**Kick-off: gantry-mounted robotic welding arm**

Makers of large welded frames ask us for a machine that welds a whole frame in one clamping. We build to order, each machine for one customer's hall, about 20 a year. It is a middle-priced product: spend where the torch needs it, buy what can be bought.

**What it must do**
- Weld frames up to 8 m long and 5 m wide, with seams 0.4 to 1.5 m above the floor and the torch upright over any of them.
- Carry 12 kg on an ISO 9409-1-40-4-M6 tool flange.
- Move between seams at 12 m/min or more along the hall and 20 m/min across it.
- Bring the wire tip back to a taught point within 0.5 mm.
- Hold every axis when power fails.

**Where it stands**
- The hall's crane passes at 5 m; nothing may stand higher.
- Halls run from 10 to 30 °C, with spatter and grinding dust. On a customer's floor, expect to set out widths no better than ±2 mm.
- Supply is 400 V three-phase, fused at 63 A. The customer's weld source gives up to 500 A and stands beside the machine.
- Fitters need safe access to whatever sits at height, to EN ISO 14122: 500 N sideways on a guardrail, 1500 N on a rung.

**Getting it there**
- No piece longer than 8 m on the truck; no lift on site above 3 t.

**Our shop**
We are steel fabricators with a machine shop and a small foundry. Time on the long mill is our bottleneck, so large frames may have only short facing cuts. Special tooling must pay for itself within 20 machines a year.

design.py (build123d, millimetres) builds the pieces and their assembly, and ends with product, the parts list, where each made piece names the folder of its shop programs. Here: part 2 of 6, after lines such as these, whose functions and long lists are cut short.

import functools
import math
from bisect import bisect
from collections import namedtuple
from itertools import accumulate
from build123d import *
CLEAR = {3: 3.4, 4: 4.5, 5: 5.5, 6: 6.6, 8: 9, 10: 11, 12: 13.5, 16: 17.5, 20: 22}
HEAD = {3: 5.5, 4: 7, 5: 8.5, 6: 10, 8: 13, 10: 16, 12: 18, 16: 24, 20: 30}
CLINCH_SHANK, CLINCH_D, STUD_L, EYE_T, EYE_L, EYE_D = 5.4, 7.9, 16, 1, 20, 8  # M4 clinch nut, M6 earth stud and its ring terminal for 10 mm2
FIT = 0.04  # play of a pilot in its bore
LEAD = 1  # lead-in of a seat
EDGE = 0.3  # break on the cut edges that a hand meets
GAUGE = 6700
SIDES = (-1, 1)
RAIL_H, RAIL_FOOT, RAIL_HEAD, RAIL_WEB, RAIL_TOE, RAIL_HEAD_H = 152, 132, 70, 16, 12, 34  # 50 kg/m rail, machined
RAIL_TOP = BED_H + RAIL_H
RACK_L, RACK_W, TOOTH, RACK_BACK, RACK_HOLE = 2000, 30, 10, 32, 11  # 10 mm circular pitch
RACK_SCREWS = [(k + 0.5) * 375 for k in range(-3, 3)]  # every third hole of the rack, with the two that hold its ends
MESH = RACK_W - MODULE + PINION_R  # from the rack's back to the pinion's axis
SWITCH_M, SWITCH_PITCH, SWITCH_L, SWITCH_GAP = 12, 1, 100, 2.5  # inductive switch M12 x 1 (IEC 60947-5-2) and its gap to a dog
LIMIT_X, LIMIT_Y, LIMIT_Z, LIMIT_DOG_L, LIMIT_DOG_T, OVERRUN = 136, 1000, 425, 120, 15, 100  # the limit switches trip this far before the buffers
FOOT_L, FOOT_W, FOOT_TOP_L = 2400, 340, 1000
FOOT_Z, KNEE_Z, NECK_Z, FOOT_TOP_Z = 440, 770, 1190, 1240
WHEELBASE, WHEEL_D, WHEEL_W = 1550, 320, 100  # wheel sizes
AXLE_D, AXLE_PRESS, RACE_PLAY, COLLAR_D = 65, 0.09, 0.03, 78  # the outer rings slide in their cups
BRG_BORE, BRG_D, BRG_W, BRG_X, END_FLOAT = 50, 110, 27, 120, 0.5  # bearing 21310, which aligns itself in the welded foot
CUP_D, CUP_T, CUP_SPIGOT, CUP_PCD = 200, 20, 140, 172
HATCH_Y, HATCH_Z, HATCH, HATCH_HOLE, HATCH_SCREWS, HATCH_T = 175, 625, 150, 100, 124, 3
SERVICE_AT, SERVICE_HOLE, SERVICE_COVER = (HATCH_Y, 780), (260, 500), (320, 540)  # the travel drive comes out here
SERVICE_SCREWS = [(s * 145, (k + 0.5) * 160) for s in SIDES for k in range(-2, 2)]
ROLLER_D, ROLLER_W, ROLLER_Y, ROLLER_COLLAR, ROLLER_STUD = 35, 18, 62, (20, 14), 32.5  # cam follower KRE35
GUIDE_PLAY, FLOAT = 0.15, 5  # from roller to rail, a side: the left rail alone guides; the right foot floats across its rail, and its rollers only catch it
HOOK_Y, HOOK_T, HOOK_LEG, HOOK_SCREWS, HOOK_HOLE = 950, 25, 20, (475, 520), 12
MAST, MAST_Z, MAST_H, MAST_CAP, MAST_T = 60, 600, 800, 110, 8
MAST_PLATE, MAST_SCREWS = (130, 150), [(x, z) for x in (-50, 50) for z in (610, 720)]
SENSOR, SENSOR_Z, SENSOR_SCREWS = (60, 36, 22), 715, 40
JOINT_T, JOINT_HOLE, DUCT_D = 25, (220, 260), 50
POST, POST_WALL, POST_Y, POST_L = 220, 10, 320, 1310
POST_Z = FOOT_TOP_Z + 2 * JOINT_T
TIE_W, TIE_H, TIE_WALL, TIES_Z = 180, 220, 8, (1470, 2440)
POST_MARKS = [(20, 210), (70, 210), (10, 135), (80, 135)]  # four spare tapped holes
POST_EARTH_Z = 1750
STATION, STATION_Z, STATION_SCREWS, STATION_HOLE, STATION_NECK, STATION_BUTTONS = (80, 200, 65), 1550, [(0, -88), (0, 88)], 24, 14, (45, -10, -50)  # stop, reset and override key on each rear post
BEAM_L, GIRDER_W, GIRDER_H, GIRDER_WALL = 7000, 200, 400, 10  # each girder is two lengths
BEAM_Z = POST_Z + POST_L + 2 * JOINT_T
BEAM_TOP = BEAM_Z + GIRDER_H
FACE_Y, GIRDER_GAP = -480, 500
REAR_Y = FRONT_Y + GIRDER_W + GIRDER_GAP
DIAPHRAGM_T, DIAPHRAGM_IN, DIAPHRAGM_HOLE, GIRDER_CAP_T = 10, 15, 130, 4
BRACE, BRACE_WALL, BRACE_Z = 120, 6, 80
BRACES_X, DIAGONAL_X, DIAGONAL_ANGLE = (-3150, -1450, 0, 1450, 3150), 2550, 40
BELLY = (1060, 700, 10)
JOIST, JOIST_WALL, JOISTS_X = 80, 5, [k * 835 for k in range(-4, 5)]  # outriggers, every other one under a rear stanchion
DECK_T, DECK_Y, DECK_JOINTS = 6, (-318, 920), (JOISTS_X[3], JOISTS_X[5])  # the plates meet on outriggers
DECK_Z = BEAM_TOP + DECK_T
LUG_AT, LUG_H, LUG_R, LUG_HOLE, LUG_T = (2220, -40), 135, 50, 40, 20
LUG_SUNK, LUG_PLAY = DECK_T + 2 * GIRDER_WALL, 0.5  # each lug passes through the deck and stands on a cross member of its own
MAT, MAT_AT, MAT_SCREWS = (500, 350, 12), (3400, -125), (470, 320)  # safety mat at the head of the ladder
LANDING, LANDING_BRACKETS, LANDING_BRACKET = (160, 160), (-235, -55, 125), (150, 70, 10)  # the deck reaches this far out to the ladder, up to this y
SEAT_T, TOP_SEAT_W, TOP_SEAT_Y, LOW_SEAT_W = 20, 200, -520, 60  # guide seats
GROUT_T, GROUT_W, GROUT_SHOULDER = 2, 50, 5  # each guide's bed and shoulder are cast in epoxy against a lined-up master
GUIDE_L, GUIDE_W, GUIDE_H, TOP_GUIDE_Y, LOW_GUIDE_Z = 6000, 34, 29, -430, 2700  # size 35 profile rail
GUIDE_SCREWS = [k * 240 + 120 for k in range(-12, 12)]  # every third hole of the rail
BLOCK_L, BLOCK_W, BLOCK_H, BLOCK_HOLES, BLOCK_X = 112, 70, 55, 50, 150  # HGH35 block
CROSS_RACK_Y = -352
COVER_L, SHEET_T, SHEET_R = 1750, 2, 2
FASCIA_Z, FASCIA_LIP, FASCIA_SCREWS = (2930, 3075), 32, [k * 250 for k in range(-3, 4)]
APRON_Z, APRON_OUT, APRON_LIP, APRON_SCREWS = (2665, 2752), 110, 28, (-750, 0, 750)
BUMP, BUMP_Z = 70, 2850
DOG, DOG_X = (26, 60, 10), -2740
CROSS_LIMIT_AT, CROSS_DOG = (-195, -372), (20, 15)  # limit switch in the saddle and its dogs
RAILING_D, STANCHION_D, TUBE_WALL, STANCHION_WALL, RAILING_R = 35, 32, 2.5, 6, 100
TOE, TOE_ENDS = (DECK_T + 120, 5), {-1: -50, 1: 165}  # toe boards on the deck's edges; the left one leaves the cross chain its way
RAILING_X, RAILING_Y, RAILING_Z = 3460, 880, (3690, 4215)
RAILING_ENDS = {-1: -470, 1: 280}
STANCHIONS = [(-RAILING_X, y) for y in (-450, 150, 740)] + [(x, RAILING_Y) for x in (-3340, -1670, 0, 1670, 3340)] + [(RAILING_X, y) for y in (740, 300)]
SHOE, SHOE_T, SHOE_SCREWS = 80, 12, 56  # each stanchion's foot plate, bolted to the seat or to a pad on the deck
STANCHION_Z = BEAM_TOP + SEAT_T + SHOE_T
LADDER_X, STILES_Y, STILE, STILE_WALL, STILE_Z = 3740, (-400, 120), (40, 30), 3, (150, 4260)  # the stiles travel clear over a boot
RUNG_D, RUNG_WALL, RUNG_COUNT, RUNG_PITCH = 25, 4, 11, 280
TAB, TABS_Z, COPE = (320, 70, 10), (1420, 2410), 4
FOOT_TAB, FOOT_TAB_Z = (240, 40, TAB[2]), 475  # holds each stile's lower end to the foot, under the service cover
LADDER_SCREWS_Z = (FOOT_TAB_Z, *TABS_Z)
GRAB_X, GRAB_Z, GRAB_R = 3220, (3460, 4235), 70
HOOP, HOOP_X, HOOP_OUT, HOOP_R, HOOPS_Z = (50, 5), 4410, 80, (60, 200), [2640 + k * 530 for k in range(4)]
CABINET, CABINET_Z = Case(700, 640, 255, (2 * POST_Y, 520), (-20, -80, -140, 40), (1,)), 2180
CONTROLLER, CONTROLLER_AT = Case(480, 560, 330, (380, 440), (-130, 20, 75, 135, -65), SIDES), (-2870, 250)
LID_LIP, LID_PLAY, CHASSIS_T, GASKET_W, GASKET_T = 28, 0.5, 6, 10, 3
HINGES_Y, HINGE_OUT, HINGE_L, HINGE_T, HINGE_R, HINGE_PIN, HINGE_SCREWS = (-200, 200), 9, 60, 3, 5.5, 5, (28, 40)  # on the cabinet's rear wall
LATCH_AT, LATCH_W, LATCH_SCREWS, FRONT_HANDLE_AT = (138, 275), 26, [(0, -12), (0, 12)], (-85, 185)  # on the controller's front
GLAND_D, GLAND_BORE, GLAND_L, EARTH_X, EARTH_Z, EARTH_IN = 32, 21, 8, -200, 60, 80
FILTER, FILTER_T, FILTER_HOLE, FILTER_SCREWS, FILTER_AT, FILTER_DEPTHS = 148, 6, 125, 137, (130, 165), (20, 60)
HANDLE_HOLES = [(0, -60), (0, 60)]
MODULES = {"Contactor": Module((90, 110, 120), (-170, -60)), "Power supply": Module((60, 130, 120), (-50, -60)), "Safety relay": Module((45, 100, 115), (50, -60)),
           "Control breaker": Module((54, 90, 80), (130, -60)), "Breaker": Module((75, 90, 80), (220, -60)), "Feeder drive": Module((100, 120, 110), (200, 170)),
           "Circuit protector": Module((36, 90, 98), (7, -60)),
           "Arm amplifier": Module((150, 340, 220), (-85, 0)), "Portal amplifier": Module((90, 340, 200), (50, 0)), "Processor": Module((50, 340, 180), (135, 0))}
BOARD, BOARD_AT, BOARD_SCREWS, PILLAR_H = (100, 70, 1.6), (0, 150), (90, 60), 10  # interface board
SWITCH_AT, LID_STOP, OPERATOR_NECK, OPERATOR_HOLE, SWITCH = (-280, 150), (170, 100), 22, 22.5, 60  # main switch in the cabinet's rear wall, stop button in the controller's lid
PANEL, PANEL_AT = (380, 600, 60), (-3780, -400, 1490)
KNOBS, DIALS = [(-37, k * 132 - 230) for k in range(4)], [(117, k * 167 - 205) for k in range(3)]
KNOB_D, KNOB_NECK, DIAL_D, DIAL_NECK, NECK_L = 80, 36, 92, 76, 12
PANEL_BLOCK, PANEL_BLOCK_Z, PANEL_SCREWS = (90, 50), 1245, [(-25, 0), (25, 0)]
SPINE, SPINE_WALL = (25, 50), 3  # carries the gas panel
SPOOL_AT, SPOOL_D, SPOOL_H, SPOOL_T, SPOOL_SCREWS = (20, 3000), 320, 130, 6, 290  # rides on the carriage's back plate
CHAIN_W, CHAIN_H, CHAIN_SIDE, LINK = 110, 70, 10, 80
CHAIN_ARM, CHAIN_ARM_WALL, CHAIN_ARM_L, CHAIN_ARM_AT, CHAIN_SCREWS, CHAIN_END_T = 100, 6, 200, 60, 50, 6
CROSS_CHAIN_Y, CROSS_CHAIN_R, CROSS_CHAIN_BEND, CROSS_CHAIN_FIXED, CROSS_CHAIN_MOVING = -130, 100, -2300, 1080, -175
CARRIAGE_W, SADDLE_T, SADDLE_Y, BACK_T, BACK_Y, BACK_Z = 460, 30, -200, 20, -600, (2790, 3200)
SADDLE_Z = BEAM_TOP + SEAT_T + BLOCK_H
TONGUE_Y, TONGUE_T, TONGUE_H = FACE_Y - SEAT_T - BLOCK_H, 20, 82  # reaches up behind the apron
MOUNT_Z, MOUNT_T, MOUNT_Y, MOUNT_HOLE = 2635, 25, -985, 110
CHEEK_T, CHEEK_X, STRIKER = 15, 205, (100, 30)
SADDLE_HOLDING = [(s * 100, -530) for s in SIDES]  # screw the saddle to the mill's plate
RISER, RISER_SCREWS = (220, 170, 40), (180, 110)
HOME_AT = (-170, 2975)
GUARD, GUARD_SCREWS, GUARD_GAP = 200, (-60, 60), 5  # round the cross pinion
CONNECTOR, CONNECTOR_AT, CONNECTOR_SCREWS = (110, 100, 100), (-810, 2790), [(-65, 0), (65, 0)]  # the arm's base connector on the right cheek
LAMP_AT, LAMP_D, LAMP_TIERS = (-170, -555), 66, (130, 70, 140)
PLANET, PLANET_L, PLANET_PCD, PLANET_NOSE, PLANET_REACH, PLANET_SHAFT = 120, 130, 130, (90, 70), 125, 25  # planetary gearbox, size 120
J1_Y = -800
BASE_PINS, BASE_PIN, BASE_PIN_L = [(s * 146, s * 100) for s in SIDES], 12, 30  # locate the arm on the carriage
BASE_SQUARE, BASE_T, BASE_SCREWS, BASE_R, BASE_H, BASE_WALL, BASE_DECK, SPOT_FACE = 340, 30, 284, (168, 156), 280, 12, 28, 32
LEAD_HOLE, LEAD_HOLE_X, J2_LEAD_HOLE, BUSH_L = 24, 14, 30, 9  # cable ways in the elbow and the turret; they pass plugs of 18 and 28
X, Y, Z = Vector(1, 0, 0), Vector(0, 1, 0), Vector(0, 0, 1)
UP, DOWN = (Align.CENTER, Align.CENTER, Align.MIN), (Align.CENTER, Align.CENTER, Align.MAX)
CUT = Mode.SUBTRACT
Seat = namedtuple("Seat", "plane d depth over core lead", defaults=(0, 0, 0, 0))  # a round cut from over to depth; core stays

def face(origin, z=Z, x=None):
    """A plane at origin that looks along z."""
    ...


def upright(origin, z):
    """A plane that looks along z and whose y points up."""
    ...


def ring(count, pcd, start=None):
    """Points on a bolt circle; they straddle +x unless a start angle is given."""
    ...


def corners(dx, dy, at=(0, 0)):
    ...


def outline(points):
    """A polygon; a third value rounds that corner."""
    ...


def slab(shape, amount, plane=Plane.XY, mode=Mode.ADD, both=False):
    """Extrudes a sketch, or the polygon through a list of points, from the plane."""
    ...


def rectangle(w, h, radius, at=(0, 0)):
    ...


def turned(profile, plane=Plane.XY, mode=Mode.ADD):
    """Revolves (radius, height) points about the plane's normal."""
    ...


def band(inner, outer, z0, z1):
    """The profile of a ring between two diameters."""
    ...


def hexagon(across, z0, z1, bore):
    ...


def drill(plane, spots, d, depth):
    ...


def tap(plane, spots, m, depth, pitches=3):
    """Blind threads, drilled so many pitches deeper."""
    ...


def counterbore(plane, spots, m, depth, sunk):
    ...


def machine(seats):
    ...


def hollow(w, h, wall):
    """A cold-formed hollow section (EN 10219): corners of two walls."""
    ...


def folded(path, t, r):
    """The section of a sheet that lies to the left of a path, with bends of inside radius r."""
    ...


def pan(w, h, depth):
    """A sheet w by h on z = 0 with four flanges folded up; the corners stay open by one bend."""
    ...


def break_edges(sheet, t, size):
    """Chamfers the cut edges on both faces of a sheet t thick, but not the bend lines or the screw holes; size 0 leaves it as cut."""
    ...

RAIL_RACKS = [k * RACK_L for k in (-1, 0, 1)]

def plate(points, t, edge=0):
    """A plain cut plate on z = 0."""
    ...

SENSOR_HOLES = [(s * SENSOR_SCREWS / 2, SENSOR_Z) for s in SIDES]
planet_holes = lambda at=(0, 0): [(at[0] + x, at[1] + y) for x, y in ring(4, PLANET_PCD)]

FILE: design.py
def make_side_roller():
    """Its eccentric collar sets the play on the rail's head; ring, collar and stud are drawn as one and concentric"""
    collar, seat, rib, gap = (ROLLER_COLLAR[0] - FIT) / 2, -ROLLER_COLLAR[1], 13.8, 0.8
    with BuildPart() as part:
        turned([(0, -ROLLER_STUD), (8, -ROLLER_STUD), (8, seat), (collar, seat), (collar, 0), (rib, 0), (rib, ROLLER_W + 2 * gap), (0, ROLLER_W + 2 * gap)])
        turned(band(0, ROLLER_D, gap, ROLLER_W + gap))
        socket(8, ROLLER_W + 2 * gap, 6)
    return part.part


def make_hook():
    """Reaches under the rail's head, so that the foot cannot lift, and is set by a feeler in its wide holes; x points outward, y is the height."""
    side, toe, low, lip = FOOT_W / 2, RAIL_WEB / 2 + 8 + FLOAT, FOOT_Z - 34, RAIL_TOP - RAIL_HEAD_H - 0.5
    top = HOOK_SCREWS[1] + 22
    with BuildPart() as part:
        slab([(toe, low, 4), (side + HOOK_LEG, low, 15), (side + HOOK_LEG, top), (side, top), (side, FOOT_Z - 4, 3), (toe + 50, FOOT_Z - 4, 8), (toe + 40, lip), (toe, lip)], HOOK_T)
        drill(face((side + HOOK_LEG, 0, HOOK_T / 2), X), [(z, 0) for z in HOOK_SCREWS], HOOK_HOLE, HOOK_LEG)
    return part.part


def chamfered(points, *which, size=LEAD):
    """The same profile with these corners broken."""
    out = []
    for k, p in enumerate(points):
        ends = [Vector(p) + (Vector(points[(k + s) % len(points)]) - Vector(p)).normalized() * size for s in SIDES]
        out += [(round(e.X, 3), round(e.Y, 3)) for e in ends] if k in which else [p]
    return out


WHEEL = chamfered(band(AXLE_D, WHEEL_D, -WHEEL_W / 2, WHEEL_W / 2), 0, 1, 2, 3, size=2)
AXLE_END, JOURNAL = BRG_X + BRG_W, BRG_BORE / 2 + 0.01
AXLE = chamfered([(0, -AXLE_END), (JOURNAL, -AXLE_END), (JOURNAL, -BRG_X), (30, -BRG_X), (30, -WHEEL_W / 2 - 12), (COLLAR_D / 2, -WHEEL_W / 2 - 12), (COLLAR_D / 2, -WHEEL_W / 2),
                  ((AXLE_D + AXLE_PRESS) / 2, -WHEEL_W / 2), ((AXLE_D + AXLE_PRESS) / 2, WHEEL_W / 2), (30, WHEEL_W / 2), (30, BRG_X), (JOURNAL, BRG_X), (JOURNAL, AXLE_END), (0, AXLE_END)], 1, 8, 12)
CUP_FLOOR, CUP_MOUTH = AXLE_END + END_FLOAT - FOOT_W / 2, BRG_X - FOOT_W / 2 - 2
CUP = chamfered([(0, CUP_FLOOR + 5), (BRG_D / 2 - 7, CUP_FLOOR + 5), (BRG_D / 2 - 7, CUP_FLOOR), ((BRG_D + RACE_PLAY) / 2, CUP_FLOOR), ((BRG_D + RACE_PLAY) / 2, CUP_MOUTH), (CUP_SPIGOT / 2, CUP_MOUTH), (CUP_SPIGOT / 2, 0),
                 (CUP_D / 2, 0), (CUP_D / 2, CUP_T - 4), (CUP_SPIGOT / 2 - 4, CUP_T - 4), (CUP_SPIGOT / 2 - 8, CUP_T), (0, CUP_T)], 4, 5, 8)


def revolved(profile):
    with BuildPart() as part:
        turned(profile)
    return part.part


def make_wheel():
    return revolved(WHEEL)


def make_axle():
    return revolved(AXLE)


def make_bearing_cup():
    with BuildPart() as part:
        turned(CUP)
        drill(Plane.XY.offset(CUP_T), ring(6, CUP_PCD), CLEAR[10], CUP_T)
    return part.part


def make_inner_race():
    """Its two rows of rollers are drawn as one crown on it"""
    return revolved(chamfered([(BRG_BORE / 2, 0), (35, 0), (35, 3), (44, 6), (44, BRG_W - 6), (35, BRG_W - 3), (35, BRG_W), (BRG_BORE / 2, BRG_W)], 0, 7))


def make_outer_race():
    return revolved(chamfered([(35.05, 1), (46, 1), (46, 0), (BRG_D / 2, 0), (BRG_D / 2, BRG_W), (46, BRG_W), (46, BRG_W - 1), (35.05, BRG_W - 1),
                               (35.05, BRG_W - 2.95), (44.05, BRG_W - 5.95), (44.05, 5.95), (35.05, 2.95)], 3, 4))


def screwed_plate(points, t, spots, m, edge=0):
    with BuildPart() as part:
        slab(points, t)
        break_edges(part, t, edge)
        drill(Plane.XY.offset(t), spots, CLEAR[m], t)
    return part.part


def make_hatch():
    return screwed_plate(rectangle(HATCH, HATCH, 6), HATCH_T, corners(HATCH_SCREWS, HATCH_SCREWS), 6)


def make_service_cover(edge=EDGE):
    return screwed_plate(rectangle(*SERVICE_COVER, 6), HATCH_T, SERVICE_SCREWS, 6, edge)


def box_tube(w, h, wall, length):
    with BuildPart() as part:
        slab(hollow(w, h, wall), length)
    return part.part


def make_mast():
    return box_tube(MAST, MAST, 4, MAST_H)


def make_mast_plate():
    return screwed_plate(rectangle(*MAST_PLATE, 6, (0, (MAST_SCREWS[0][1] + MAST_SCREWS[1][1]) / 2)), MAST_T, MAST_SCREWS, 8)


def make_mast_cap():
    return screwed_plate(rectangle(MAST_CAP, MAST_CAP, 8), MAST_T, [(0, 0), *corners(MAST_CAP - 26, MAST_CAP - 26)], 8)


def make_range_sensor():
    with BuildPart() as part:
        slab(rectangle(*SENSOR[:2], 5, (0, SENSOR_Z)), SENSOR[2])
        counterbore(Plane.XY.offset(SENSOR[2]), SENSOR_HOLES, 5, SENSOR[2], 12)
        drill(Plane.XY.offset(SENSOR[2]), [(0, SENSOR_Z)], 18, 2)
    return part.part


def make_chain_arm():
    with BuildPart() as part:
        slab(hollow(CHAIN_ARM, CHAIN_ARM, CHAIN_ARM_WALL), CHAIN_ARM_L)
        drill(face((0, CHAIN_ARM / 2, CHAIN_ARM_AT), Y), [(0, s * CHAIN_SCREWS / 2) for s in SIDES], 6, CHAIN_ARM_WALL)
    return part.part


def make_panel_block():
    with BuildPart() as part:
        Box(*PANEL_BLOCK, PANEL_GAP, align=UP)
        tap(Plane.XY.offset(PANEL_GAP), PANEL_SCREWS, 8, 18)
    return part.part


PANEL_GAP = -PANEL_AT[0] - PANEL[0] / 2 - (GAUGE + FOOT_W) / 2


# ================================================================ columns and beam
def make_post():
    return box_tube(POST, POST, POST_WALL, POST_L)


def drilled_post(plane, spots, m):
    with BuildPart() as part:
        slab(hollow(POST, POST, POST_WALL), POST_L)
        drill(face((-POST / 2, 0, CABINET_Z - POST_Z), -X), [(0, s * CABINET.fixings[1] / 2) for s in SIDES], 10, POST_WALL)
        drill(plane, spots, m, POST_WALL)
    return part.part


STATION_SEAT = upright((0, POST / 2, STATION_Z - POST_Z), Y)


def station_post(post):
    with BuildPart() as part:
        add(post)
        drill(STATION_SEAT, STATION_SCREWS, 5, POST_WALL)
        drill(STATION_SEAT, [(0, 0)], STATION_HOLE, POST_WALL)
    return part.part


def make_station_post():
    return station_post(make_post())


def make_cabinet_post():
    return station_post(drilled_post(face((-POST / 2, 0, POST_EARTH_Z - POST_Z), -X), [(0, 0)], 6))


def make_stop_station():
    top = Plane.XY.offset(STATION[2])
    with BuildPart() as part:
        slab(rectangle(*STATION[:2], 6), STATION[2])
        with Locations(top), Locations(*[(0, y) for y in STATION_BUTTONS[1:]]):
            Cylinder(14, 12, align=UP)
        turned(chamfered(band(0, STATION_HOLE - 1, -STATION_NECK, 0), 1))
        counterbore(top, STATION_SCREWS, 5, STATION[2], STATION[2] - 6)
    return part.part


def make_station_button():
    return revolved([(0, 0), (15, 0), (15, 18), (20, 20), (20, 30, 6), (8, 32), (0, 32)])


def make_front_post():
    return drilled_post(face((0, -POST / 2, 0), -Y), POST_MARKS, 10)


def make_tie():
    return box_tube(TIE_W, TIE_H, TIE_WALL, 2 * POST_Y - POST)


APRON_SCREW_Z = APRON_Z[1] + APRON_LIP - 11
DUCT_X = GAUGE / 2 - BEAM_L / 4


def make_front_girder():
    with BuildPart() as part:
        slab(hollow(GIRDER_W, GIRDER_H, GIRDER_WALL), BEAM_L / 4, Plane.YZ, both=True)
        drill(face((0, -GIRDER_W / 2, APRON_SCREW_Z - BEAM_Z - GIRDER_H / 2), -Y), [(s * COVER_L / 2 + x, 0) for s in SIDES for x in APRON_SCREWS], 6, GIRDER_WALL)
    return part.part


def make_rear_girder():
    with BuildPart() as part:
        slab(hollow(GIRDER_W, GIRDER_H, GIRDER_WALL), BEAM_L / 4, Plane.YZ, both=True)
        drill(Plane.XY.offset(GIRDER_H / 2), [(DUCT_X, 0)], DUCT_D, GIRDER_H)
    return part.part


def make_diaphragm():
    with BuildPart() as part:
        slab(chamfered(rectangle(GIRDER_W - 2 * GIRDER_WALL, GIRDER_H - 2 * GIRDER_WALL, 0), 0, 1, 2, 3, size=25), DIAPHRAGM_T)
        drill(Plane.XY.offset(DIAPHRAGM_T), [(0, 0)], DIAPHRAGM_HOLE, DIAPHRAGM_T)
    return part.part


def make_girder_cap(edge=EDGE):
    return plate(rectangle(GIRDER_W - GIRDER_WALL, GIRDER_H - GIRDER_WALL, 1.5 * GIRDER_WALL), GIRDER_CAP_T, edge)


def make_cross_member():
    return box_tube(BRACE, BRACE, BRACE_WALL, GIRDER_GAP)


DIAGONAL_L = GIRDER_GAP / math.cos(math.radians(DIAGONAL_ANGLE))


def make_diagonal():
    with BuildPart() as part:
        slab(hollow(BRACE, BRACE, BRACE_WALL), DIAGONAL_L, both=True)
        for s in SIDES:
            split(bisect_by=Plane((0, 0, s * DIAGONAL_L / 2), z_dir=Z.rotate(Axis.Y, -DIAGONAL_ANGLE) * -s))
    return part.part


def make_belly_plate(edge=EDGE):
    """Straps the butt welds in the middle of both girders."""
    return plate(rectangle(BELLY[0], BELLY[1], 20), BELLY[2], edge)


def make_outrigger():
    return box_tube(JOIST, JOIST, JOIST_WALL, GIRDER_GAP)


def deck_plate(x0, x1, edge, spots=(), side=0):
    """An end plate has the way down its leg and the slot for its lug; the right one has the landing too."""
    landing = [(x1 + LANDING[0], DECK_Y[0]), (x1 + LANDING[0], LANDING[1]), (x1, LANDING[1])] if side > 0 else [(x1, DECK_Y[0])]
    top = Plane.XY.offset(DECK_T)
    with BuildPart() as part:
        slab([(x0, DECK_Y[0]), *landing, (x1, DECK_Y[1]), (x0, DECK_Y[1])], DECK_T)
        if side:
            drill(top, spots, 6, DECK_T)
            drill(top, [(side * GAUGE / 2, REAR_Y)], DUCT_D + 20, DECK_T)
            slab(rectangle(2 * (LUG_R + LUG_PLAY), LUG_T + 2 * LUG_PLAY, 0, (side * LUG_AT[0], LUG_AT[1])), DECK_T, mode=CUT)
        break_edges(part, DECK_T, edge)
    return part.part


def make_left_deck(edge=EDGE):
    return deck_plate(-BEAM_L / 2, DECK_JOINTS[0], edge, corners(*CONTROLLER.fixings[::-1], CONTROLLER_AT), -1)


def make_middle_deck(edge=EDGE):
    return deck_plate(*DECK_JOINTS, edge)


def make_right_deck(edge=EDGE):
    return deck_plate(DECK_JOINTS[1], BEAM_L / 2, edge, [(CROSS_CHAIN_FIXED, CROSS_CHAIN_Y + s * CHAIN_SCREWS / 2) for s in SIDES] + corners(*MAT_SCREWS, MAT_AT), 1)


def make_deck_bracket():
    """Carries the landing; its top lies on y = 0."""
    out, h, t = LANDING_BRACKET
    return plate([(0, -h), (out, -30), (out, 0), (0, 0)], t)


def toe_board(length, edge):
    return plate(rectangle(length, TOE[0], 0, (0, TOE[0] / 2)), TOE[1], edge)


def make_rear_toe_board(edge=EDGE):
    return toe_board(BEAM_L + 2 * TOE[1], edge)


def make_left_toe_board(edge=EDGE):
    return toe_board(DECK_Y[1] - TOE_ENDS[-1], edge)


def make_right_toe_board(edge=EDGE):
    return toe_board(DECK_Y[1] - TOE_ENDS[1], edge)


def make_safety_mat():
    with BuildPart() as part:
        slab(rectangle(*MAT[:2], 6), MAT[2])
        chamfer(part.edges().group_by(Axis.Z)[-1], 4)
        counterbore(Plane.XY.offset(MAT[2]), corners(*MAT_SCREWS), 6, MAT[2], 6)
    return part.part


CROSS_RACK_SCREWS = [x + hole for x in RAIL_RACKS for hole in RACK_SCREWS]
SHOES = STANCHIONS + [(GRAB_X, y) for y in STILES_Y]
shoe_holes = lambda at=(0, 0): corners(SHOE_SCREWS, SHOE_SCREWS, at)


def top_seat(side):
    """Half of the bar that carries the upper guide, the rack and the fascia."""
    top = Plane.XY.offset(SEAT_T)
    with BuildPart() as part:
        slab(rectangle(BEAM_L / 2, TOP_SEAT_W, 0, (side * BEAM_L / 4, TOP_SEAT_Y + TOP_SEAT_W / 2)), SEAT_T)
        drill(top, [(x, TOP_GUIDE_Y) for x in GUIDE_SCREWS if x * side > 0], 8, SEAT_T)
        drill(top, [(x, CROSS_RACK_Y + RACK_HOLE) for x in CROSS_RACK_SCREWS if x * side > 0], 8, SEAT_T)
        drill(top, [hole for x, y in SHOES if y < DECK_Y[0] and x * side > 0 for hole in shoe_holes((x, y))], 8, SEAT_T)
        tap(face((0, TOP_SEAT_Y, SEAT_T / 2), -Y), [(side * (k + 0.5) * COVER_L + x, 0) for k in (0, 1) for x in FASCIA_SCREWS], 6, 14)
    return part.part


def make_left_seat():
    return top_seat(-1)


def make_right_seat():
    return top_seat(1)


def make_low_seat():
    with BuildPart() as part:
        Box(GUIDE_L, LOW_SEAT_W, SEAT_T, align=UP)
        drill(Plane.XY.offset(SEAT_T), [(x, 0) for x in GUIDE_SCREWS], 8, SEAT_T)
    return part.part


def make_guide_bed():
    """The guide is pressed against its shoulder; its face lies on z = 0."""
    half, edge = GROUT_W / 2, GUIDE_W / 2
    with BuildPart() as part:
        slab([(-half, -GROUT_T), (half, -GROUT_T), (half, 0), (-edge, 0), (-edge, GROUT_SHOULDER), (-half, GROUT_SHOULDER)], GUIDE_L / 2, Plane.YZ, both=True)
        drill(Plane.XY, [(x, 0) for x in GUIDE_SCREWS], CLEAR[8], GROUT_T)
    return part.part


def make_cross_dog():
    with BuildPart() as part:
        Box(LIMIT_DOG_L, *CROSS_DOG, align=UP)
    return part.part


def guide_section(play):
    w, h = GUIDE_W / 2 + play, GUIDE_H + play
    half = [(w, 0), (w, 10), (w - 4, 14), (w - 4, 18), (w, 22), (w, h - 2), (w - 2, h)]
    return half + [(-y, z) for y, z in half[::-1]]


def make_guide_rail():
    with BuildPart() as part:
        slab(guide_section(0), GUIDE_L / 2, Plane.YZ, both=True)
        counterbore(Plane.XY.offset(GUIDE_H), [(x, 0) for x in GUIDE_SCREWS], 8, GUIDE_H, 12)
    return part.part


def make_guide_block():
    with BuildPart() as part:
        slab(rectangle(BLOCK_W, BLOCK_H - 8, 0, (0, BLOCK_H / 2 + 4)), BLOCK_L / 2 - 16, Plane.YZ, both=True)
        slab(rectangle(BLOCK_W - 2, BLOCK_H - 10, 3, (0, BLOCK_H / 2 + 3)), BLOCK_L / 2, Plane.YZ, both=True)
        slab(guide_section(0.04), BLOCK_L, Plane.YZ, CUT, both=True)
        drill(Plane.XY.offset(BLOCK_H), corners(BLOCK_HOLES, BLOCK_HOLES), 8, 14)
        turned(band(0, 8, 0, 10), face((BLOCK_L / 2, 0, BLOCK_H - 12), X))
    return part.part


def make_fascia(edge=EDGE):
    """Shields the upper guide from spatter."""
    y = TOP_SEAT_Y - SHEET_T
    with BuildPart() as part:
        slab(folded([(y, FASCIA_Z[1]), (y, FASCIA_Z[0]), (y + FASCIA_LIP, FASCIA_Z[0])], SHEET_T, SHEET_R), COVER_L / 2 - 0.5, Plane.YZ, both=True)
        drill(face((0, y, BEAM_TOP + SEAT_T / 2), -Y), [(x, 0) for x in FASCIA_SCREWS], CLEAR[6], SHEET_T)
        break_edges(part, SHEET_T, edge)
    return part.part


def make_apron(edge=EDGE):
    """Covers the lower guide; the carriage's tongue runs behind it."""
    y = FACE_Y - APRON_OUT
    with BuildPart() as part:
        slab(folded([(FACE_Y - SHEET_T, APRON_Z[1] + APRON_LIP), (FACE_Y - SHEET_T, APRON_Z[1]), (y, APRON_Z[1]), (y, APRON_Z[0])], SHEET_T, SHEET_R), COVER_L / 2 - 0.5, Plane.YZ, both=True)
        drill(face((0, FACE_Y - SHEET_T, APRON_SCREW_Z), -Y), [(x, 0) for x in APRON_SCREWS], CLEAR[6], SHEET_T)
        break_edges(part, SHEET_T, edge)
    return part.part


def make_buffer_block():
    with BuildPart() as part:
        Box(BUMP, BUMP, BUMP, align=DOWN)
        tap(Plane.XY, [(0, 0)], 12, 24)
    return part.part


def make_home_dog():
    return plate(rectangle(*DOG[:2], 3), DOG[2])


# ================================================================ guardrail and ladder
def bent(path, radii, shape):
    """Sweeps a section, whose y is square to the bends, along a flat path."""
    normal = (Vector(path[1]) - Vector(path[0])).cross(Vector(path[2]) - Vector(path[1])).normalized()
    way = (Vector(path[1]) - Vector(path[0])).normalized()
    with BuildPart() as part:
        with BuildLine() as line:
            FilletPolyline(*path, radius=radii)
        sweep(Plane(path[0], x_dir=normal.cross(way), z_dir=way) * shape, line.line)
    return part.part


def pipe(d, wall):
    with BuildSketch() as sketch:
        Circle(d / 2)
        Circle(d / 2 - wall, mode=CUT)
    return sketch.sketch


railing_path = lambda s: [(s * RAILING_X, RAILING_ENDS[s], 0), (s * RAILING_X, RAILING_Y, 0), (0, RAILING_Y, 0)]
GRAB_PATH = [(GRAB_X, 0, STANCHION_Z), (GRAB_X, 0, GRAB_Z[1]), (LADDER_X - STILE[0] / 2, 0, GRAB_Z[1])]
CAGE_Y = (STILES_Y[0] - STILE[1] / 2 - HOOP_OUT, STILES_Y[1] + STILE[1] / 2 + HOOP_OUT)
HOOP_PATH = [(LADDER_X, CAGE_Y[0] + HOOP_OUT, 0), (LADDER_X, CAGE_Y[0], 0), (HOOP_X, CAGE_Y[0], 0), (HOOP_X, CAGE_Y[1], 0), (LADDER_X, CAGE_Y[1], 0), (LADDER_X, CAGE_Y[1] - HOOP_OUT, 0)]
HOOP_BENDS = [*HOOP_R, *HOOP_R[::-1]]
LOWER_L, UPPER_STANCHION_L = RAILING_Z[0] - STANCHION_Z, RAILING_Z[1] - RAILING_Z[0]
GRAB_BAR_L = LADDER_X - STILE[0] / 2 - GRAB_X


def make_left_railing():
    return bent(railing_path(-1), [RAILING_R], pipe(RAILING_D, TUBE_WALL))


def make_right_railing():
    return bent(railing_path(1), [RAILING_R], pipe(RAILING_D, TUBE_WALL))


def coped(d, wall, length, saddle, ends):
    """A tube along z whose ends are cut to sit on a tube along y."""
    with BuildPart() as part:
        slab(pipe(d, wall), length - COPE * len(ends), Plane.XY.offset(COPE * (0 in ends)))
        drill(Plane.XZ.offset(d), [(0, z) for z in ends], saddle, 2 * d)
    return part.part


def make_lower_stanchion():
    return coped(STANCHION_D, STANCHION_WALL, LOWER_L, RAILING_D, [LOWER_L])

def make_upper_stanchion():
    return coped(STANCHION_D, STANCHION_WALL, UPPER_STANCHION_L, RAILING_D, [0, UPPER_STANCHION_L])


def make_grab_bar():
    return coped(RUNG_D, TUBE_WALL, GRAB_BAR_L, STANCHION_D, [0])


def make_stanchion_foot():
    return screwed_plate(rectangle(SHOE, SHOE, 6), SHOE_T, shoe_holes(), 8)


def make_stanchion_pad():
    with BuildPart() as part:
        Box(SHOE, SHOE, SEAT_T - DECK_T, align=UP)
        drill(Plane.XY.offset(SEAT_T - DECK_T), shoe_holes(), 8, SEAT_T - DECK_T)
    return part.part


def make_grab_rail():
    return bent(GRAB_PATH, [GRAB_R], pipe(STANCHION_D, TUBE_WALL))


TAB_X = GAUGE / 2 + POST / 2, GAUGE / 2 + TIE_W / 2  # the front tabs stand on a post, the rear ones on a tie
FOOT_TAB_X = (GAUGE + FOOT_W) / 2


def make_stile():
    with BuildPart() as part:
        slab(hollow(*STILE, STILE_WALL), STILE_Z[1] - STILE_Z[0], Plane.XY.offset(STILE_Z[0]))
        drill(Plane.XZ.offset(STILE[1] / 2), [(0, z) for z in LADDER_SCREWS_Z], CLEAR[10], STILE[1])
        drill(Plane.XZ.offset(STILE[1] / 2), [(0, z) for z in LADDER_SCREWS_Z], HEAD[10] + 2, STILE_WALL)
    return part.part


def make_rung():
    with BuildPart() as part:
        slab(pipe(RUNG_D, RUNG_WALL), STILES_Y[1] - STILES_Y[0] - STILE[1])
    return part.part


def make_ladder_tab():
    with BuildPart() as part:
        slab(rectangle(*TAB[:2], 0, (TAB[0] / 2, 0)), TAB[2])
        drill(Plane.XY.offset(TAB[2]), [(LADDER_X - x, 0) for x in TAB_X], 10, TAB[2])
    return part.part


def make_foot_tab():
    with BuildPart() as part:
        slab(rectangle(*FOOT_TAB[:2], 0, (FOOT_TAB[0] / 2, 0)), FOOT_TAB[2])
        drill(Plane.XY.offset(FOOT_TAB[2]), [(LADDER_X - FOOT_TAB_X, 0)], 10, FOOT_TAB[2])
    return part.part


def make_hoop():
    return bent(HOOP_PATH, HOOP_BENDS, outline(rectangle(HOOP[1], HOOP[0], 0)))


def make_strap():
    with BuildPart() as part:
        Box(*HOOP, HOOPS_Z[-1] - HOOPS_Z[0] + HOOP[0] - 10, align=UP)
    return part.part


# ================================================================ cabinets, gas panel, chains
BOARD_HOLES = corners(*BOARD_SCREWS)
CABINET_MODULES, CONTROLLER_MODULES = list(MODULES)[:7], list(MODULES)[7:]
wall_h = lambda case: case.depth - SHEET_T - SHEET_R
lid_screws = lambda case: [face((s * (case.width / 2 + LID_PLAY + SHEET_T), y, case.depth - LID_LIP + 9), X * s) for s in case.screwed for y in (-case.length / 3, case.length / 3)]
module_holes = lambda module: [(module.at[0], module.at[1] + s * (module.size[1] / 2 + 9)) for s in SIDES]
gland_spots = lambda case: [(x, wall_h(case) / 2) for x in case.glands]
lid_earth = lambda case: (EARTH_X, case.length / 2 - EARTH_IN)
VENTS, FILTER_HOLES = [face((CONTROLLER.width / 2, s * FILTER_AT[0], FILTER_AT[1]), X) for s in SIDES], corners(FILTER_SCREWS, FILTER_SCREWS)
left_wall = lambda case, y, z: face((-case.width / 2, y, z), -X, -Y)
SWITCH_SEAT, LATCH_SEAT, FRONT_HANDLE = left_wall(CABINET, *SWITCH_AT), left_wall(CONTROLLER, *LATCH_AT), left_wall(CONTROLLER, *FRONT_HANDLE_AT)
HINGE_X, HINGE_Z = -CABINET.width / 2 - HINGE_OUT, CABINET.depth - LID_LIP - 1
HINGE_ROW = [y + s * HINGE_SCREWS[1] / 2 for y in HINGES_Y for s in SIDES]
LEAF_SEATS, STRAP_HOLES = [left_wall(CABINET, y, HINGE_Z - HINGE_SCREWS[0]) for y in HINGE_ROW], [(HINGE_X + HINGE_SCREWS[0], y) for y in HINGE_ROW]


def case_body(case, edge, m, holes, vents=()):
    """holes: those of the walls, as plane, points and diameter."""
    w, h = case.width / 2, wall_h(case)
    with BuildPart() as part:
        slab(folded([(-w, h), (-w, 0), (w, 0), (w, h)], SHEET_T, SHEET_R), case.length / 2, Plane.XZ, both=True)
        break_edges(part, SHEET_T, edge)
        drill(Plane.XY.offset(SHEET_T), corners(*case.fixings), CLEAR[m], SHEET_T)
        for spot in lid_screws(case):
            drill(spot, [(0, 0)], CLINCH_SHANK, 3 * SHEET_T)
        for plane, spots, d in holes:
            drill(plane, spots, d, SHEET_T)
        for vent in vents:
            slab(rectangle(FILTER_HOLE, FILTER_HOLE, 6), -SHEET_T, vent, CUT)
            drill(vent, FILTER_HOLES, CLINCH_SHANK, SHEET_T)
    return part.part


def case_end(case):
    w, h = case.width / 2 - SHEET_T, wall_h(case)
    with BuildPart() as part:
        slab([(-w, SHEET_T, SHEET_R + 1), (w, SHEET_T, SHEET_R + 1), (w, h), (-w, h)], SHEET_T)
        drill(Plane.XY.offset(SHEET_T), gland_spots(case), GLAND_D + 0.5, SHEET_T)
        drill(Plane.XY.offset(SHEET_T), [(EARTH_X, EARTH_Z)], 6, SHEET_T)
    return part.part


def case_lid(case, edge, openings=()):
    """Its outer face lies on z = 0."""
    more = 2 * (LID_PLAY + SHEET_T)
    with BuildPart() as part:
        pan(case.width + more, case.length + more, LID_LIP)
        break_edges(part, SHEET_T, edge)
        for spot in lid_screws(case):
            drill(face((spot.origin.X, spot.origin.Y, case.depth - spot.origin.Z), spot.z_dir), [(0, 0)], CLEAR[4], SHEET_T)
        for x, y, d in (*openings, (*lid_earth(case), 6)):
            drill(Plane.XY.offset(SHEET_T), [(x, -y)], d, SHEET_T)
    return part.part


def case_chassis(case, m, modules, pillars=()):
    top = Plane.XY.offset(CHASSIS_T)
    with BuildPart() as part:
        slab(rectangle(case.width - 20, case.length - 40, 8), CHASSIS_T)
        drill(top, corners(*case.fixings), CLEAR[m], CHASSIS_T)
        drill(top, [spot for name in modules for spot in module_holes(MODULES[name])], 5, CHASSIS_T)
        if pillars:
            drill(top, pillars, 3, CHASSIS_T)
    return part.part


def make_cabinet_body(edge=EDGE):
    return case_body(CABINET, edge, 10, [(SWITCH_SEAT, [(0, 0)], OPERATOR_HOLE), *[(seat, [(0, 0)], CLINCH_SHANK) for seat in LEAF_SEATS]])


def make_cabinet_end():
    return case_end(CABINET)


def make_cabinet_door(edge=EDGE):
    return case_lid(CABINET, edge, [(*spot, CLINCH_SHANK) for spot in STRAP_HOLES])


def make_cabinet_chassis():
    return case_chassis(CABINET, 10, CABINET_MODULES, corners(*BOARD_SCREWS, BOARD_AT))


def make_controller_body(edge=EDGE):
    return case_body(CONTROLLER, edge, 6, [(LATCH_SEAT, LATCH_SCREWS, CLINCH_SHANK), (FRONT_HANDLE, HANDLE_HOLES, CLEAR[6])], VENTS)


def make_controller_end():
    return case_end(CONTROLLER)


def make_controller_lid(edge=EDGE):
    return case_lid(CONTROLLER, edge, [(*LID_STOP, OPERATOR_HOLE), *[(*spot, CLEAR[6]) for spot in HANDLE_HOLES]])


def make_controller_chassis():
    return case_chassis(CONTROLLER, 6, CONTROLLER_MODULES)


def make_gasket(case):
    """Foam strip inside a lid, drawn free; the walls' edges press it by a third."""
    w, h = case.width - 1, case.length - 1
    with BuildPart() as part:
        slab(rectangle(w, h, 0), -GASKET_T)
        slab(rectangle(w - 2 * GASKET_W, h - 2 * GASKET_W, 0), -GASKET_T, mode=CUT)
    return part.part


def make_hinge_leaf():
    """The half on the wall, with the pin, which lies along z; y points toward the door."""
    back, (out, pitch) = HINGE_OUT - HINGE_T, HINGE_SCREWS
    with BuildPart() as part:
        slab([(back, -out - 10), (HINGE_OUT, -out - 10), (HINGE_OUT, -1), (back, -1)], HINGE_L / 2, both=True)
        slab([(0, -HINGE_R), (back, -HINGE_R), (back, -1), (0, -1)], HINGE_L / 4, both=True)
        turned(band(0, 2 * HINGE_R, -HINGE_L / 4, HINGE_L / 4))
        turned(band(0, HINGE_PIN, -HINGE_L / 2, HINGE_L / 2))
        drill(face((back, -out, 0), -X, Z), [(s * pitch / 2, 0) for s in SIDES], CLEAR[4], HINGE_T)
    return part.part


def make_hinge_strap():
    """The half that reaches round the door's corner."""
    lip, front, (out, pitch) = HINGE_OUT - LID_PLAY - SHEET_T, CABINET.depth - HINGE_Z, HINGE_SCREWS
    with BuildPart() as part:
        slab([(lip - HINGE_T, 2), (lip, 2), (lip, front), (out + 10, front), (out + 10, front + HINGE_T), (lip - HINGE_T, front + HINGE_T, HINGE_T)], HINGE_L / 2, both=True)
        turned(band(0, 2 * HINGE_R, -HINGE_L / 2, HINGE_L / 2))
        slab(rectangle(2 * HINGE_OUT, 2 * HINGE_OUT, 0), HINGE_L / 4 + 0.2, mode=CUT, both=True)
        turned(band(0, HINGE_PIN + 0.1, -HINGE_L / 2, HINGE_L / 2), mode=CUT)
        drill(face((out, front + HINGE_T, 0), Y, Z), [(s * pitch / 2, 0) for s in SIDES], CLEAR[4], HINGE_T)
    return part.part


def make_lid_latch():
    """Lever and hook are drawn as one, shut"""
    top, lip = CONTROLLER.depth - LATCH_AT[1], LID_PLAY + SHEET_T + 0.5
    with BuildPart() as part:
        slab([(-25, 0), (top - LID_LIP - 3, 0), (top - LID_LIP - 3, lip), (top, lip), (top, -10), (top + 3, -10), (top + 3, lip + 4, 3), (10, 14), (-25, 10, 4)], LATCH_W / 2, Plane.YZ, both=True)
        drill(Plane.XY.offset(16), LATCH_SCREWS, CLEAR[4], 16)
        drill(Plane.XY.offset(16), LATCH_SCREWS, 9, 16 - HINGE_T)
    return part.part


def make_handle():
    half = HANDLE_HOLES[1][1]
    with BuildPart() as part:
        slab([(-half - 10, 0), (10 - half, 0), (10 - half, 20, 6), (half - 10, 20, 6), (half - 10, 0), (half + 10, 0), (half + 10, 30, 14), (-half - 10, 30, 14)], 10, Plane.YZ, both=True)
        drill(face((0, 0, 0), -Z), [(0, y) for _, y in HANDLE_HOLES], 6, 12)
    return part.part


def make_module(name):
    (w, h, tall), at = MODULES[name]
    with BuildPart() as part:
        slab(rectangle(w, h + 32, 3, at), 5)
        slab(rectangle(w, h, 0, at), tall - 14)
        slab(rectangle(w - 8, h / 2, 2, at), tall)
        drill(Plane.XY.offset(5), module_holes(MODULES[name]), CLEAR[5], 5)
    return part.part


def make_interface_board():
    with BuildPart() as part:
        slab(rectangle(*BOARD[:2], 0), BOARD[2])
        drill(Plane.XY.offset(BOARD[2]), BOARD_HOLES, 3.2, BOARD[2])
    return part.part


def make_pillar():
    with BuildPart() as part:
        with BuildSketch():
            RegularPolygon(2.75, 6, major_radius=False)
        extrude(amount=PILLAR_H)
        turned(band(0, 3, -5, 0))
        drill(Plane.XY.offset(PILLAR_H), [(0, 0)], 3, 7)
    return part.part


def make_grommet(hole, t):
    r, lip = hole / 2, max(3, hole / 8)
    return revolved([(r - 4, -2), (r + 0.5, -2), (r + 1.5, 0), (r, 0), (r, t), (r + lip, t), (r + lip, t + 2), (r - 4, t + 2)])


def make_cable_bush(hole):
    """Split, so that it goes on after the plug has passed; its slit and ribs are left off"""
    return revolved(chamfered(band(hole - 6, hole, 0, BUSH_L), 1))


def make_gland():
    """M32 x 1.5; the insert that grips each cable is left out"""
    cap = -SHEET_T - 34
    with BuildPart() as part:
        turned([(GLAND_BORE / 2, cap), (17, cap, 5), (17, -SHEET_T), (GLAND_D / 2, -SHEET_T), (GLAND_D / 2, GLAND_L), (GLAND_BORE / 2, GLAND_L)])
        hexagon(36, -SHEET_T - 6, -SHEET_T, GLAND_BORE)
        hexagon(36, cap + 8, cap + 22, GLAND_BORE)
    return part.part


def make_gland_nut():
    with BuildPart() as part:
        hexagon(41, 0, GLAND_L, GLAND_D)
    return part.part


def make_clinch_nut():
    return revolved([(2, -0.9), (CLINCH_SHANK / 2, -0.9), (CLINCH_SHANK / 2, 0), (CLINCH_D / 2, 0), (CLINCH_D / 2, 2), (2, 2)])


def make_earth_stud():
    return revolved(chamfered(band(0, 6, 0, STUD_L), 2, size=0.6))


def make_ring_terminal():
    with BuildPart() as part:
        turned(band(0, 12, 0, EYE_T))
        slab(rectangle(EYE_L / 2, EYE_D, 0, (EYE_L / 4, 0)), EYE_T)
        slab(rectangle(EYE_D, EYE_D, 3, (0, EYE_D / 2)), EYE_L - 9, Plane.YZ.offset(9))
        drill(Plane.XY.offset(EYE_T), [(0, 0)], 6.4, EYE_T)
    return part.part


def make_filter(depth):
    """Its grille lies on z = 0; mat and fan stand in the cut-out below."""
    with BuildPart() as part:
        slab(rectangle(FILTER, FILTER, 4), FILTER_T)
        slab(rectangle(FILTER_HOLE - 1, FILTER_HOLE - 1, 6), -depth)
        with Locations((0, 0, FILTER_T)), GridLocations(0, 12, 1, 9):
            Box(FILTER_HOLE - 15, 7, FILTER_T - 1, align=DOWN, mode=CUT)
        drill(Plane.XY.offset(FILTER_T), FILTER_HOLES, CLEAR[4], FILTER_T)
    return part.part


def make_wire_spool():
    with BuildPart() as part:
        add(screwed_plate(rectangle(SPOOL_D + 10, SPOOL_D + 10, 20), SPOOL_T, corners(SPOOL_SCREWS, SPOOL_SCREWS), 6))
        turned([(0, 0), (SPOOL_D / 2, 0), (SPOOL_D / 2, SPOOL_H, 20), (0, SPOOL_H)])
    return part.part


def make_tube_plug():
    """Its ribs are drawn as they lie in the tube"""
    r, bore = RAILING_D / 2, RAILING_D / 2 - TUBE_WALL
    return revolved([(0, -14), (bore - 1, -14), (bore, -12), (bore, 0), (r, 0), (r, 4, 2), (0, 4)])


def make_stile_plug():
    with BuildPart() as part:
        slab(rectangle(*STILE, 2 * STILE_WALL), 4)
        slab(rectangle(*[side - 2 * STILE_WALL for side in STILE], STILE_WALL), -14)
    return part.part


def make_lifting_lug():
    with BuildPart() as part:
        slab([(-LUG_R, -LUG_SUNK), (LUG_R, -LUG_SUNK), (LUG_R, LUG_H), (-LUG_R, LUG_H)], LUG_T)
        turned(band(0, 2 * LUG_R, 0, LUG_T), Plane((0, LUG_H, 0)))
        drill(Plane.XY.offset(LUG_T), [(0, LUG_H)], LUG_HOLE, LUG_T)
    return part.part


# Panel fittings: the body comes from behind the sheet (z < 0), and its head screws onto the neck in front.
def fitting_body(neck, d, depth, reach):
    return revolved([(0, -SHEET_T - depth), (d / 2, -SHEET_T - depth, 3), (d / 2, -SHEET_T), (neck / 2, -SHEET_T), (neck / 2, reach), (0, reach)])


def fitting_head(neck, reach, profile):
    return revolved([(neck / 2, 0), *profile, (0, profile[-1][1]), (0, reach + 1), (neck / 2, reach + 1)])


def make_regulator():
    with BuildPart() as part:
        add(fitting_body(KNOB_NECK, 60, 50, NECK_L))
        turned(band(0, 18, -42, 42), face((0, 0, -32), X))
    return part.part


def make_knob():
    with BuildPart() as part:
        add(fitting_head(KNOB_NECK, NECK_L, [(28, 0), (28, 16), (KNOB_D / 2, 22), (KNOB_D / 2 - 4, 56, 8), (12, 58)]))
        drill(Plane.XY.offset(60), ring(8, KNOB_D + 6), 14, 40)
    return part.part


def make_gauge():
    with BuildPart() as part:
        add(fitting_body(DIAL_NECK, DIAL_NECK + 10, 30, NECK_L - 2))
        turned(band(0, 14, -52, -30))
        slab([(-2, -6), (2, -6), (0.5, -29), (-0.5, -29)], 1, Plane.XY.offset(NECK_L - 2))
        with Locations(Plane.XY.offset(NECK_L - 2)), PolarLocations(DIAL_NECK / 2 - 7, 11, 135, 297):
            Box(7, 1.2, 0.6, mode=CUT)
    return part.part


def make_bezel():
    return revolved([(DIAL_NECK / 2, 0), (DIAL_D / 2, 0), (DIAL_D / 2, NECK_L + 2, 4), (DIAL_NECK / 2 - 2, NECK_L + 2), (DIAL_NECK / 2 - 2, NECK_L), (DIAL_NECK / 2, NECK_L)])


def make_contact_block():
    return fitting_body(OPERATOR_NECK, 40, 50, NECK_L)


def make_main_switch():
    with BuildPart() as part:
        add(make_contact_block())
        slab(rectangle(SWITCH, SWITCH, 3), -SWITCH, Plane.XY.offset(-SHEET_T))
    return part.part


def make_stop_head():
    return fitting_head(OPERATOR_NECK, NECK_L, [(15, 0), (15, 18), (20, 20), (20, 30, 6), (8, 32)])


def make_switch_handle():
    with BuildPart() as part:
        add(fitting_head(OPERATOR_NECK, NECK_L, [(32, 0), (32, 16, 3), (20, 18)]))
        slab(rectangle(14, 56, 5), 18, Plane.XY.offset(16))
    return part.part


SPINE_L, SPINE_SCREW_Y = PANEL[1] - 2 * SHEET_T, PANEL_AT[2] - PANEL_BLOCK_Z


def make_gas_panel(edge=EDGE):
    """Its face lies on z = 0, with y downward."""
    with BuildPart() as part:
        pan(*PANEL)
        drill(Plane.XY.offset(SHEET_T), KNOBS, KNOB_NECK + 0.5, SHEET_T)
        drill(Plane.XY.offset(SHEET_T), DIALS, DIAL_NECK + 0.5, SHEET_T)
        drill(face((PANEL[0] / 2, SPINE_SCREW_Y, PANEL[2] / 2), X), PANEL_SCREWS, CLEAR[8], SHEET_T)
        break_edges(part, SHEET_T, edge)
    return part.part


def make_panel_spine():
    """Lies along z, downward; the screws go in through the wide holes."""
    spots = [(0, SPINE_SCREW_Y + y) for y, _ in PANEL_SCREWS]
    with BuildPart() as part:
        slab(hollow(*SPINE, SPINE_WALL), SPINE_L / 2, both=True)
        drill(Plane.YZ.offset(SPINE[0] / 2), spots, CLEAR[8], SPINE_WALL)
        drill(Plane.YZ.offset(SPINE_WALL - SPINE[0] / 2), spots, HEAD[8] + 2, SPINE_WALL)
    return part.part


def end_link(x, z):
    slab(rectangle(LINK / 2, CHAIN_W - CHAIN_SIDE, 0, (x, 0)), CHAIN_END_T, Plane.XY.offset(z))
    drill(Plane.XY.offset(z + CHAIN_END_T), [(x, s * CHAIN_SCREWS / 2) for s in SIDES], CLEAR[6], CHAIN_END_T)


def make_chain_foot():
    """The fixed end link of a drag chain."""
    with BuildPart() as part:
        for s in SIDES:
            slab(rectangle(LINK, CHAIN_H, 12, (0, CHAIN_H / 2)), CHAIN_SIDE / 2, Plane.XZ.offset(s * (CHAIN_W - CHAIN_SIDE) / 2), both=True)
        end_link(0, 0)
    return part.part


def make_chain(radius, upper, seat):
    """A drag chain's bend, about the origin, and its upper run along +x; seat: the end link's underside, from that run's middle. It is drawn rigid, and of its lower run only a stub"""
    tail = LINK / 2
    path = Wire([Edge.make_line((LINK, 0, -radius), (0, 0, -radius)), Edge.make_three_point_arc((0, 0, -radius), (-radius, 0, 0), (0, 0, radius)), Edge.make_line((0, 0, radius), (upper + tail, 0, radius))])
    count = round(path.length / LINK)
    links = [Plane(path @ (k / count), x_dir=path % (k / count), z_dir=Y).location for k in range(1, count)]
    with BuildSketch(Plane.XZ) as flank:
        Circle(radius + CHAIN_H / 2)
        Circle(radius - CHAIN_H / 2, mode=CUT)
        Rectangle(2 * radius, 4 * radius, align=(Align.MIN, Align.CENTER), mode=CUT)
        for length, z in ((LINK + tail, -radius), (upper + tail, radius)):
            with Locations((0, z)):
                Rectangle(length, CHAIN_H, align=(Align.MIN, Align.CENTER))
    with BuildPart() as part:
        for s in SIDES:
            extrude(flank.sketch.moved(Pos(0, s * (CHAIN_W - CHAIN_SIDE) / 2, 0)), CHAIN_SIDE / 2, both=True)
        with Locations(links):
            with Locations((0, CHAIN_H / 2 - 5), (0, 5 - CHAIN_H / 2)):
                Box(22, 6, CHAIN_W - CHAIN_SIDE)
            with Locations(*[(0, 0, s * CHAIN_W / 2) for s in SIDES]):
                Cylinder(11, 6, mode=CUT)
        end_link(upper, radius + seat)
    return part.part


# ================================================================ carriage
PINION_Y = CROSS_RACK_Y + MESH
RISER_HOLES = corners(*RISER_SCREWS)
RISER_SEAT = Seat(face((0, 0, RISER[2])), PLANET_NOSE[0], RISER[2], lead=LEAD)
block_holes = lambda y: [spot for s in SIDES for spot in corners(BLOCK_HOLES, BLOCK_HOLES, (s * BLOCK_X, y))]


SADDLE_OUTLINE = [(-CARRIAGE_W / 2, BACK_Y), (CARRIAGE_W / 2, BACK_Y), (CARRIAGE_W / 2, SADDLE_Y, 20), (-CARRIAGE_W / 2, SADDLE_Y, 5)]
SADDLE_EDGE, TONGUE_OUTLINE = TOP_GUIDE_Y - BLOCK_W / 2, rectangle(CARRIAGE_W, TONGUE_H, 0, (0, MOUNT_Z + MOUNT_T + TONGUE_H / 2))
SADDLE_FLAT = [(-CARRIAGE_W / 2 - 20, SADDLE_EDGE), (CARRIAGE_W / 2 + 20, SADDLE_EDGE), (CARRIAGE_W / 2 + 20, SADDLE_Y + 20), (-CARRIAGE_W / 2 - 20, SADDLE_Y + 20)]
SADDLE_HOLE, GUARD_SEAT = PLANET_NOSE[0] + 10, upright((0, SADDLE_Y, SADDLE_T / 2), Y)


def make_saddle():
    """The blocks' flat and its shoulder are milled after welding, square to the tongue's face."""
    top = Plane.XY.offset(SADDLE_T)
    with BuildPart() as part:
        slab(SADDLE_OUTLINE, SADDLE_T)
        drill(top, [(0, PINION_Y)], SADDLE_HOLE, SADDLE_T)
        break_edges(part, SADDLE_T, EDGE)
        slab(SADDLE_FLAT, GROUT_T, mode=CUT)
        drill(top, block_holes(TOP_GUIDE_Y), CLEAR[8], SADDLE_T)
        drill(top, corners(*RISER_SCREWS, (0, PINION_Y)), 10, SADDLE_T)
        drill(top, SADDLE_HOLDING, CLEAR[6], SADDLE_T)
        drill(top, [LAMP_AT], 12, SADDLE_T)
        drill(top, [CROSS_LIMIT_AT], SWITCH_M, SADDLE_T)
        tap(GUARD_SEAT, [(x, 0) for x in GUARD_SCREWS], 6, 14)
    return part.part


def make_pinion_guard():
    """Hangs on the saddle's rear edge; its wings reach under the saddle toward the rack."""
    low, half, tip = DECK_Z + GUARD_GAP - SADDLE_Z, GUARD / 2, DECK_Y[0]
    with BuildPart() as part:
        slab(folded([(half, tip), (half, SADDLE_Y + SHEET_T), (-half, SADDLE_Y + SHEET_T), (-half, tip)], SHEET_T, SHEET_R), -low, Plane.XY.offset(low))
        slab([(10 - half, 0), (half - 10, 0), (half - 10, SADDLE_T, 4), (10 - half, SADDLE_T, 4)], SHEET_T, upright((0, SADDLE_Y, 0), Y))
        drill(GUARD_SEAT.offset(SHEET_T), [(x, 0) for x in GUARD_SCREWS], CLEAR[6], SHEET_T)
    return part.part


def make_back_plate(edge=EDGE):
    with BuildPart() as part:
        slab([(-CARRIAGE_W / 2, BACK_Z[0]), (CARRIAGE_W / 2, BACK_Z[0]), (CARRIAGE_W / 2, BACK_Z[1], 40), (-CARRIAGE_W / 2, BACK_Z[1], 10)], BACK_T)
        drill(Plane.XY.offset(BACK_T), [HOME_AT], SWITCH_M, BACK_T)
        drill(Plane.XY.offset(BACK_T), corners(SPOOL_SCREWS, SPOOL_SCREWS, SPOOL_AT), 6, BACK_T)
        break_edges(part, BACK_T, edge)
    return part.part


def make_tongue():
    """Its rear face is milled after welding."""
    return screwed_plate(TONGUE_OUTLINE, TONGUE_T - GROUT_T, block_holes(LOW_GUIDE_Z), 8)


def make_mount_plate(edge=EDGE):
    """Its underside, the arm's seat, is milled and drilled after welding."""
    top = Plane.XY.offset(MOUNT_T)
    with BuildPart() as part:
        slab([(-CARRIAGE_W / 2, MOUNT_Y, 15), (CARRIAGE_W / 2, MOUNT_Y, 15), (CARRIAGE_W / 2, TONGUE_Y), (-CARRIAGE_W / 2, TONGUE_Y)], MOUNT_T)
        drill(top, [(0, J1_Y)], MOUNT_HOLE, MOUNT_T)
        drill(top, corners(BASE_SCREWS, BASE_SCREWS, (0, J1_Y)), 16, MOUNT_T)
        drill(top, [(-y, J1_Y - x) for x, y in BASE_PINS], BASE_PIN, MOUNT_T)
        break_edges(part, MOUNT_T, edge)
    return part.part


def make_cheek(edge=EDGE):
    """x lies along the beds, y is the height; it serves on either hand."""
    low, front = MOUNT_Z + MOUNT_T, BACK_Y - BACK_T
    with BuildPart() as part:
        slab([(MOUNT_Y + 20, low), (front, low), (front, BACK_Z[1] - 50), (front - 70, BACK_Z[1] - 50, 30), (MOUNT_Y + 20, low + 50, 30)], CHEEK_T)
        drill(Plane.XY.offset(CHEEK_T), [(CONNECTOR_AT[0] + y, CONNECTOR_AT[1] + z) for y, z in CONNECTOR_SCREWS], 6, CHEEK_T)
        break_edges(part, CHEEK_T, edge)
    return part.part


def make_base_socket():
    """The arm's cables and hoses end in it; its back lies on z = 0 and its mouth looks up along y."""
    w, h, depth = CONNECTOR
    with BuildPart() as part:
        slab(rectangle(w + 40, 40, 4), 6)
        slab(rectangle(w, 0.7 * h, 4, (0, -0.15 * h)), depth)
        drill(Plane.XY.offset(6), CONNECTOR_SCREWS, CLEAR[6], 6)
    return part.part


def make_base_plug():
    """Its contacts, couplings and locking lever are left off"""
    w, h, depth = CONNECTOR
    with BuildPart() as part:
        slab([(-w / 2, 0.2 * h), (w / 2, 0.2 * h), (w / 2, h / 2, 10), (-w / 2, h / 2, 10)], depth - 2, Plane.XY.offset(2))
    return part.part


def make_striker():
    with BuildPart() as part:
        Box(CARRIAGE_W, *STRIKER)
    return part.part


def make_drive_plate():
    """Slides on its wide holes to set the pinion's mesh."""
    with BuildPart() as part:
        Box(*RISER, align=UP)
        machine([RISER_SEAT])
        drill(Plane.XY.offset(RISER[2]), RISER_HOLES, CLEAR[10] + 0.5, RISER[2])
        counterbore(face((0, 0, 0), -Z), planet_holes(), 8, RISER[2], 10)
    return part.part


def make_lamp_foot():
    return revolved([(0, -20), (6, -20), (6, 0), (30, 0), (30, 10), (14, 16), (14, LAMP_TIERS[0] - 50), (LAMP_D / 2, LAMP_TIERS[0] - 40), (LAMP_D / 2, LAMP_TIERS[0]), (0, LAMP_TIERS[0])])


def make_lamp_tier(h):
    return revolved([(0, 0), (LAMP_D / 2, 0), (LAMP_D / 2, h, 4), (0, h)])


# ================================================================ screws
def socket(across, top, depth):
    with BuildSketch(Plane.XY.offset(top)) as sketch:
        RegularPolygon(across / 2, 6, major_radius=False)
    extrude(sketch.sketch, -depth, mode=CUT)


def screw_sizes(standard):
    kind, size = standard.split()
    return kind, *(int(v) for v in size[1:].split("x"))
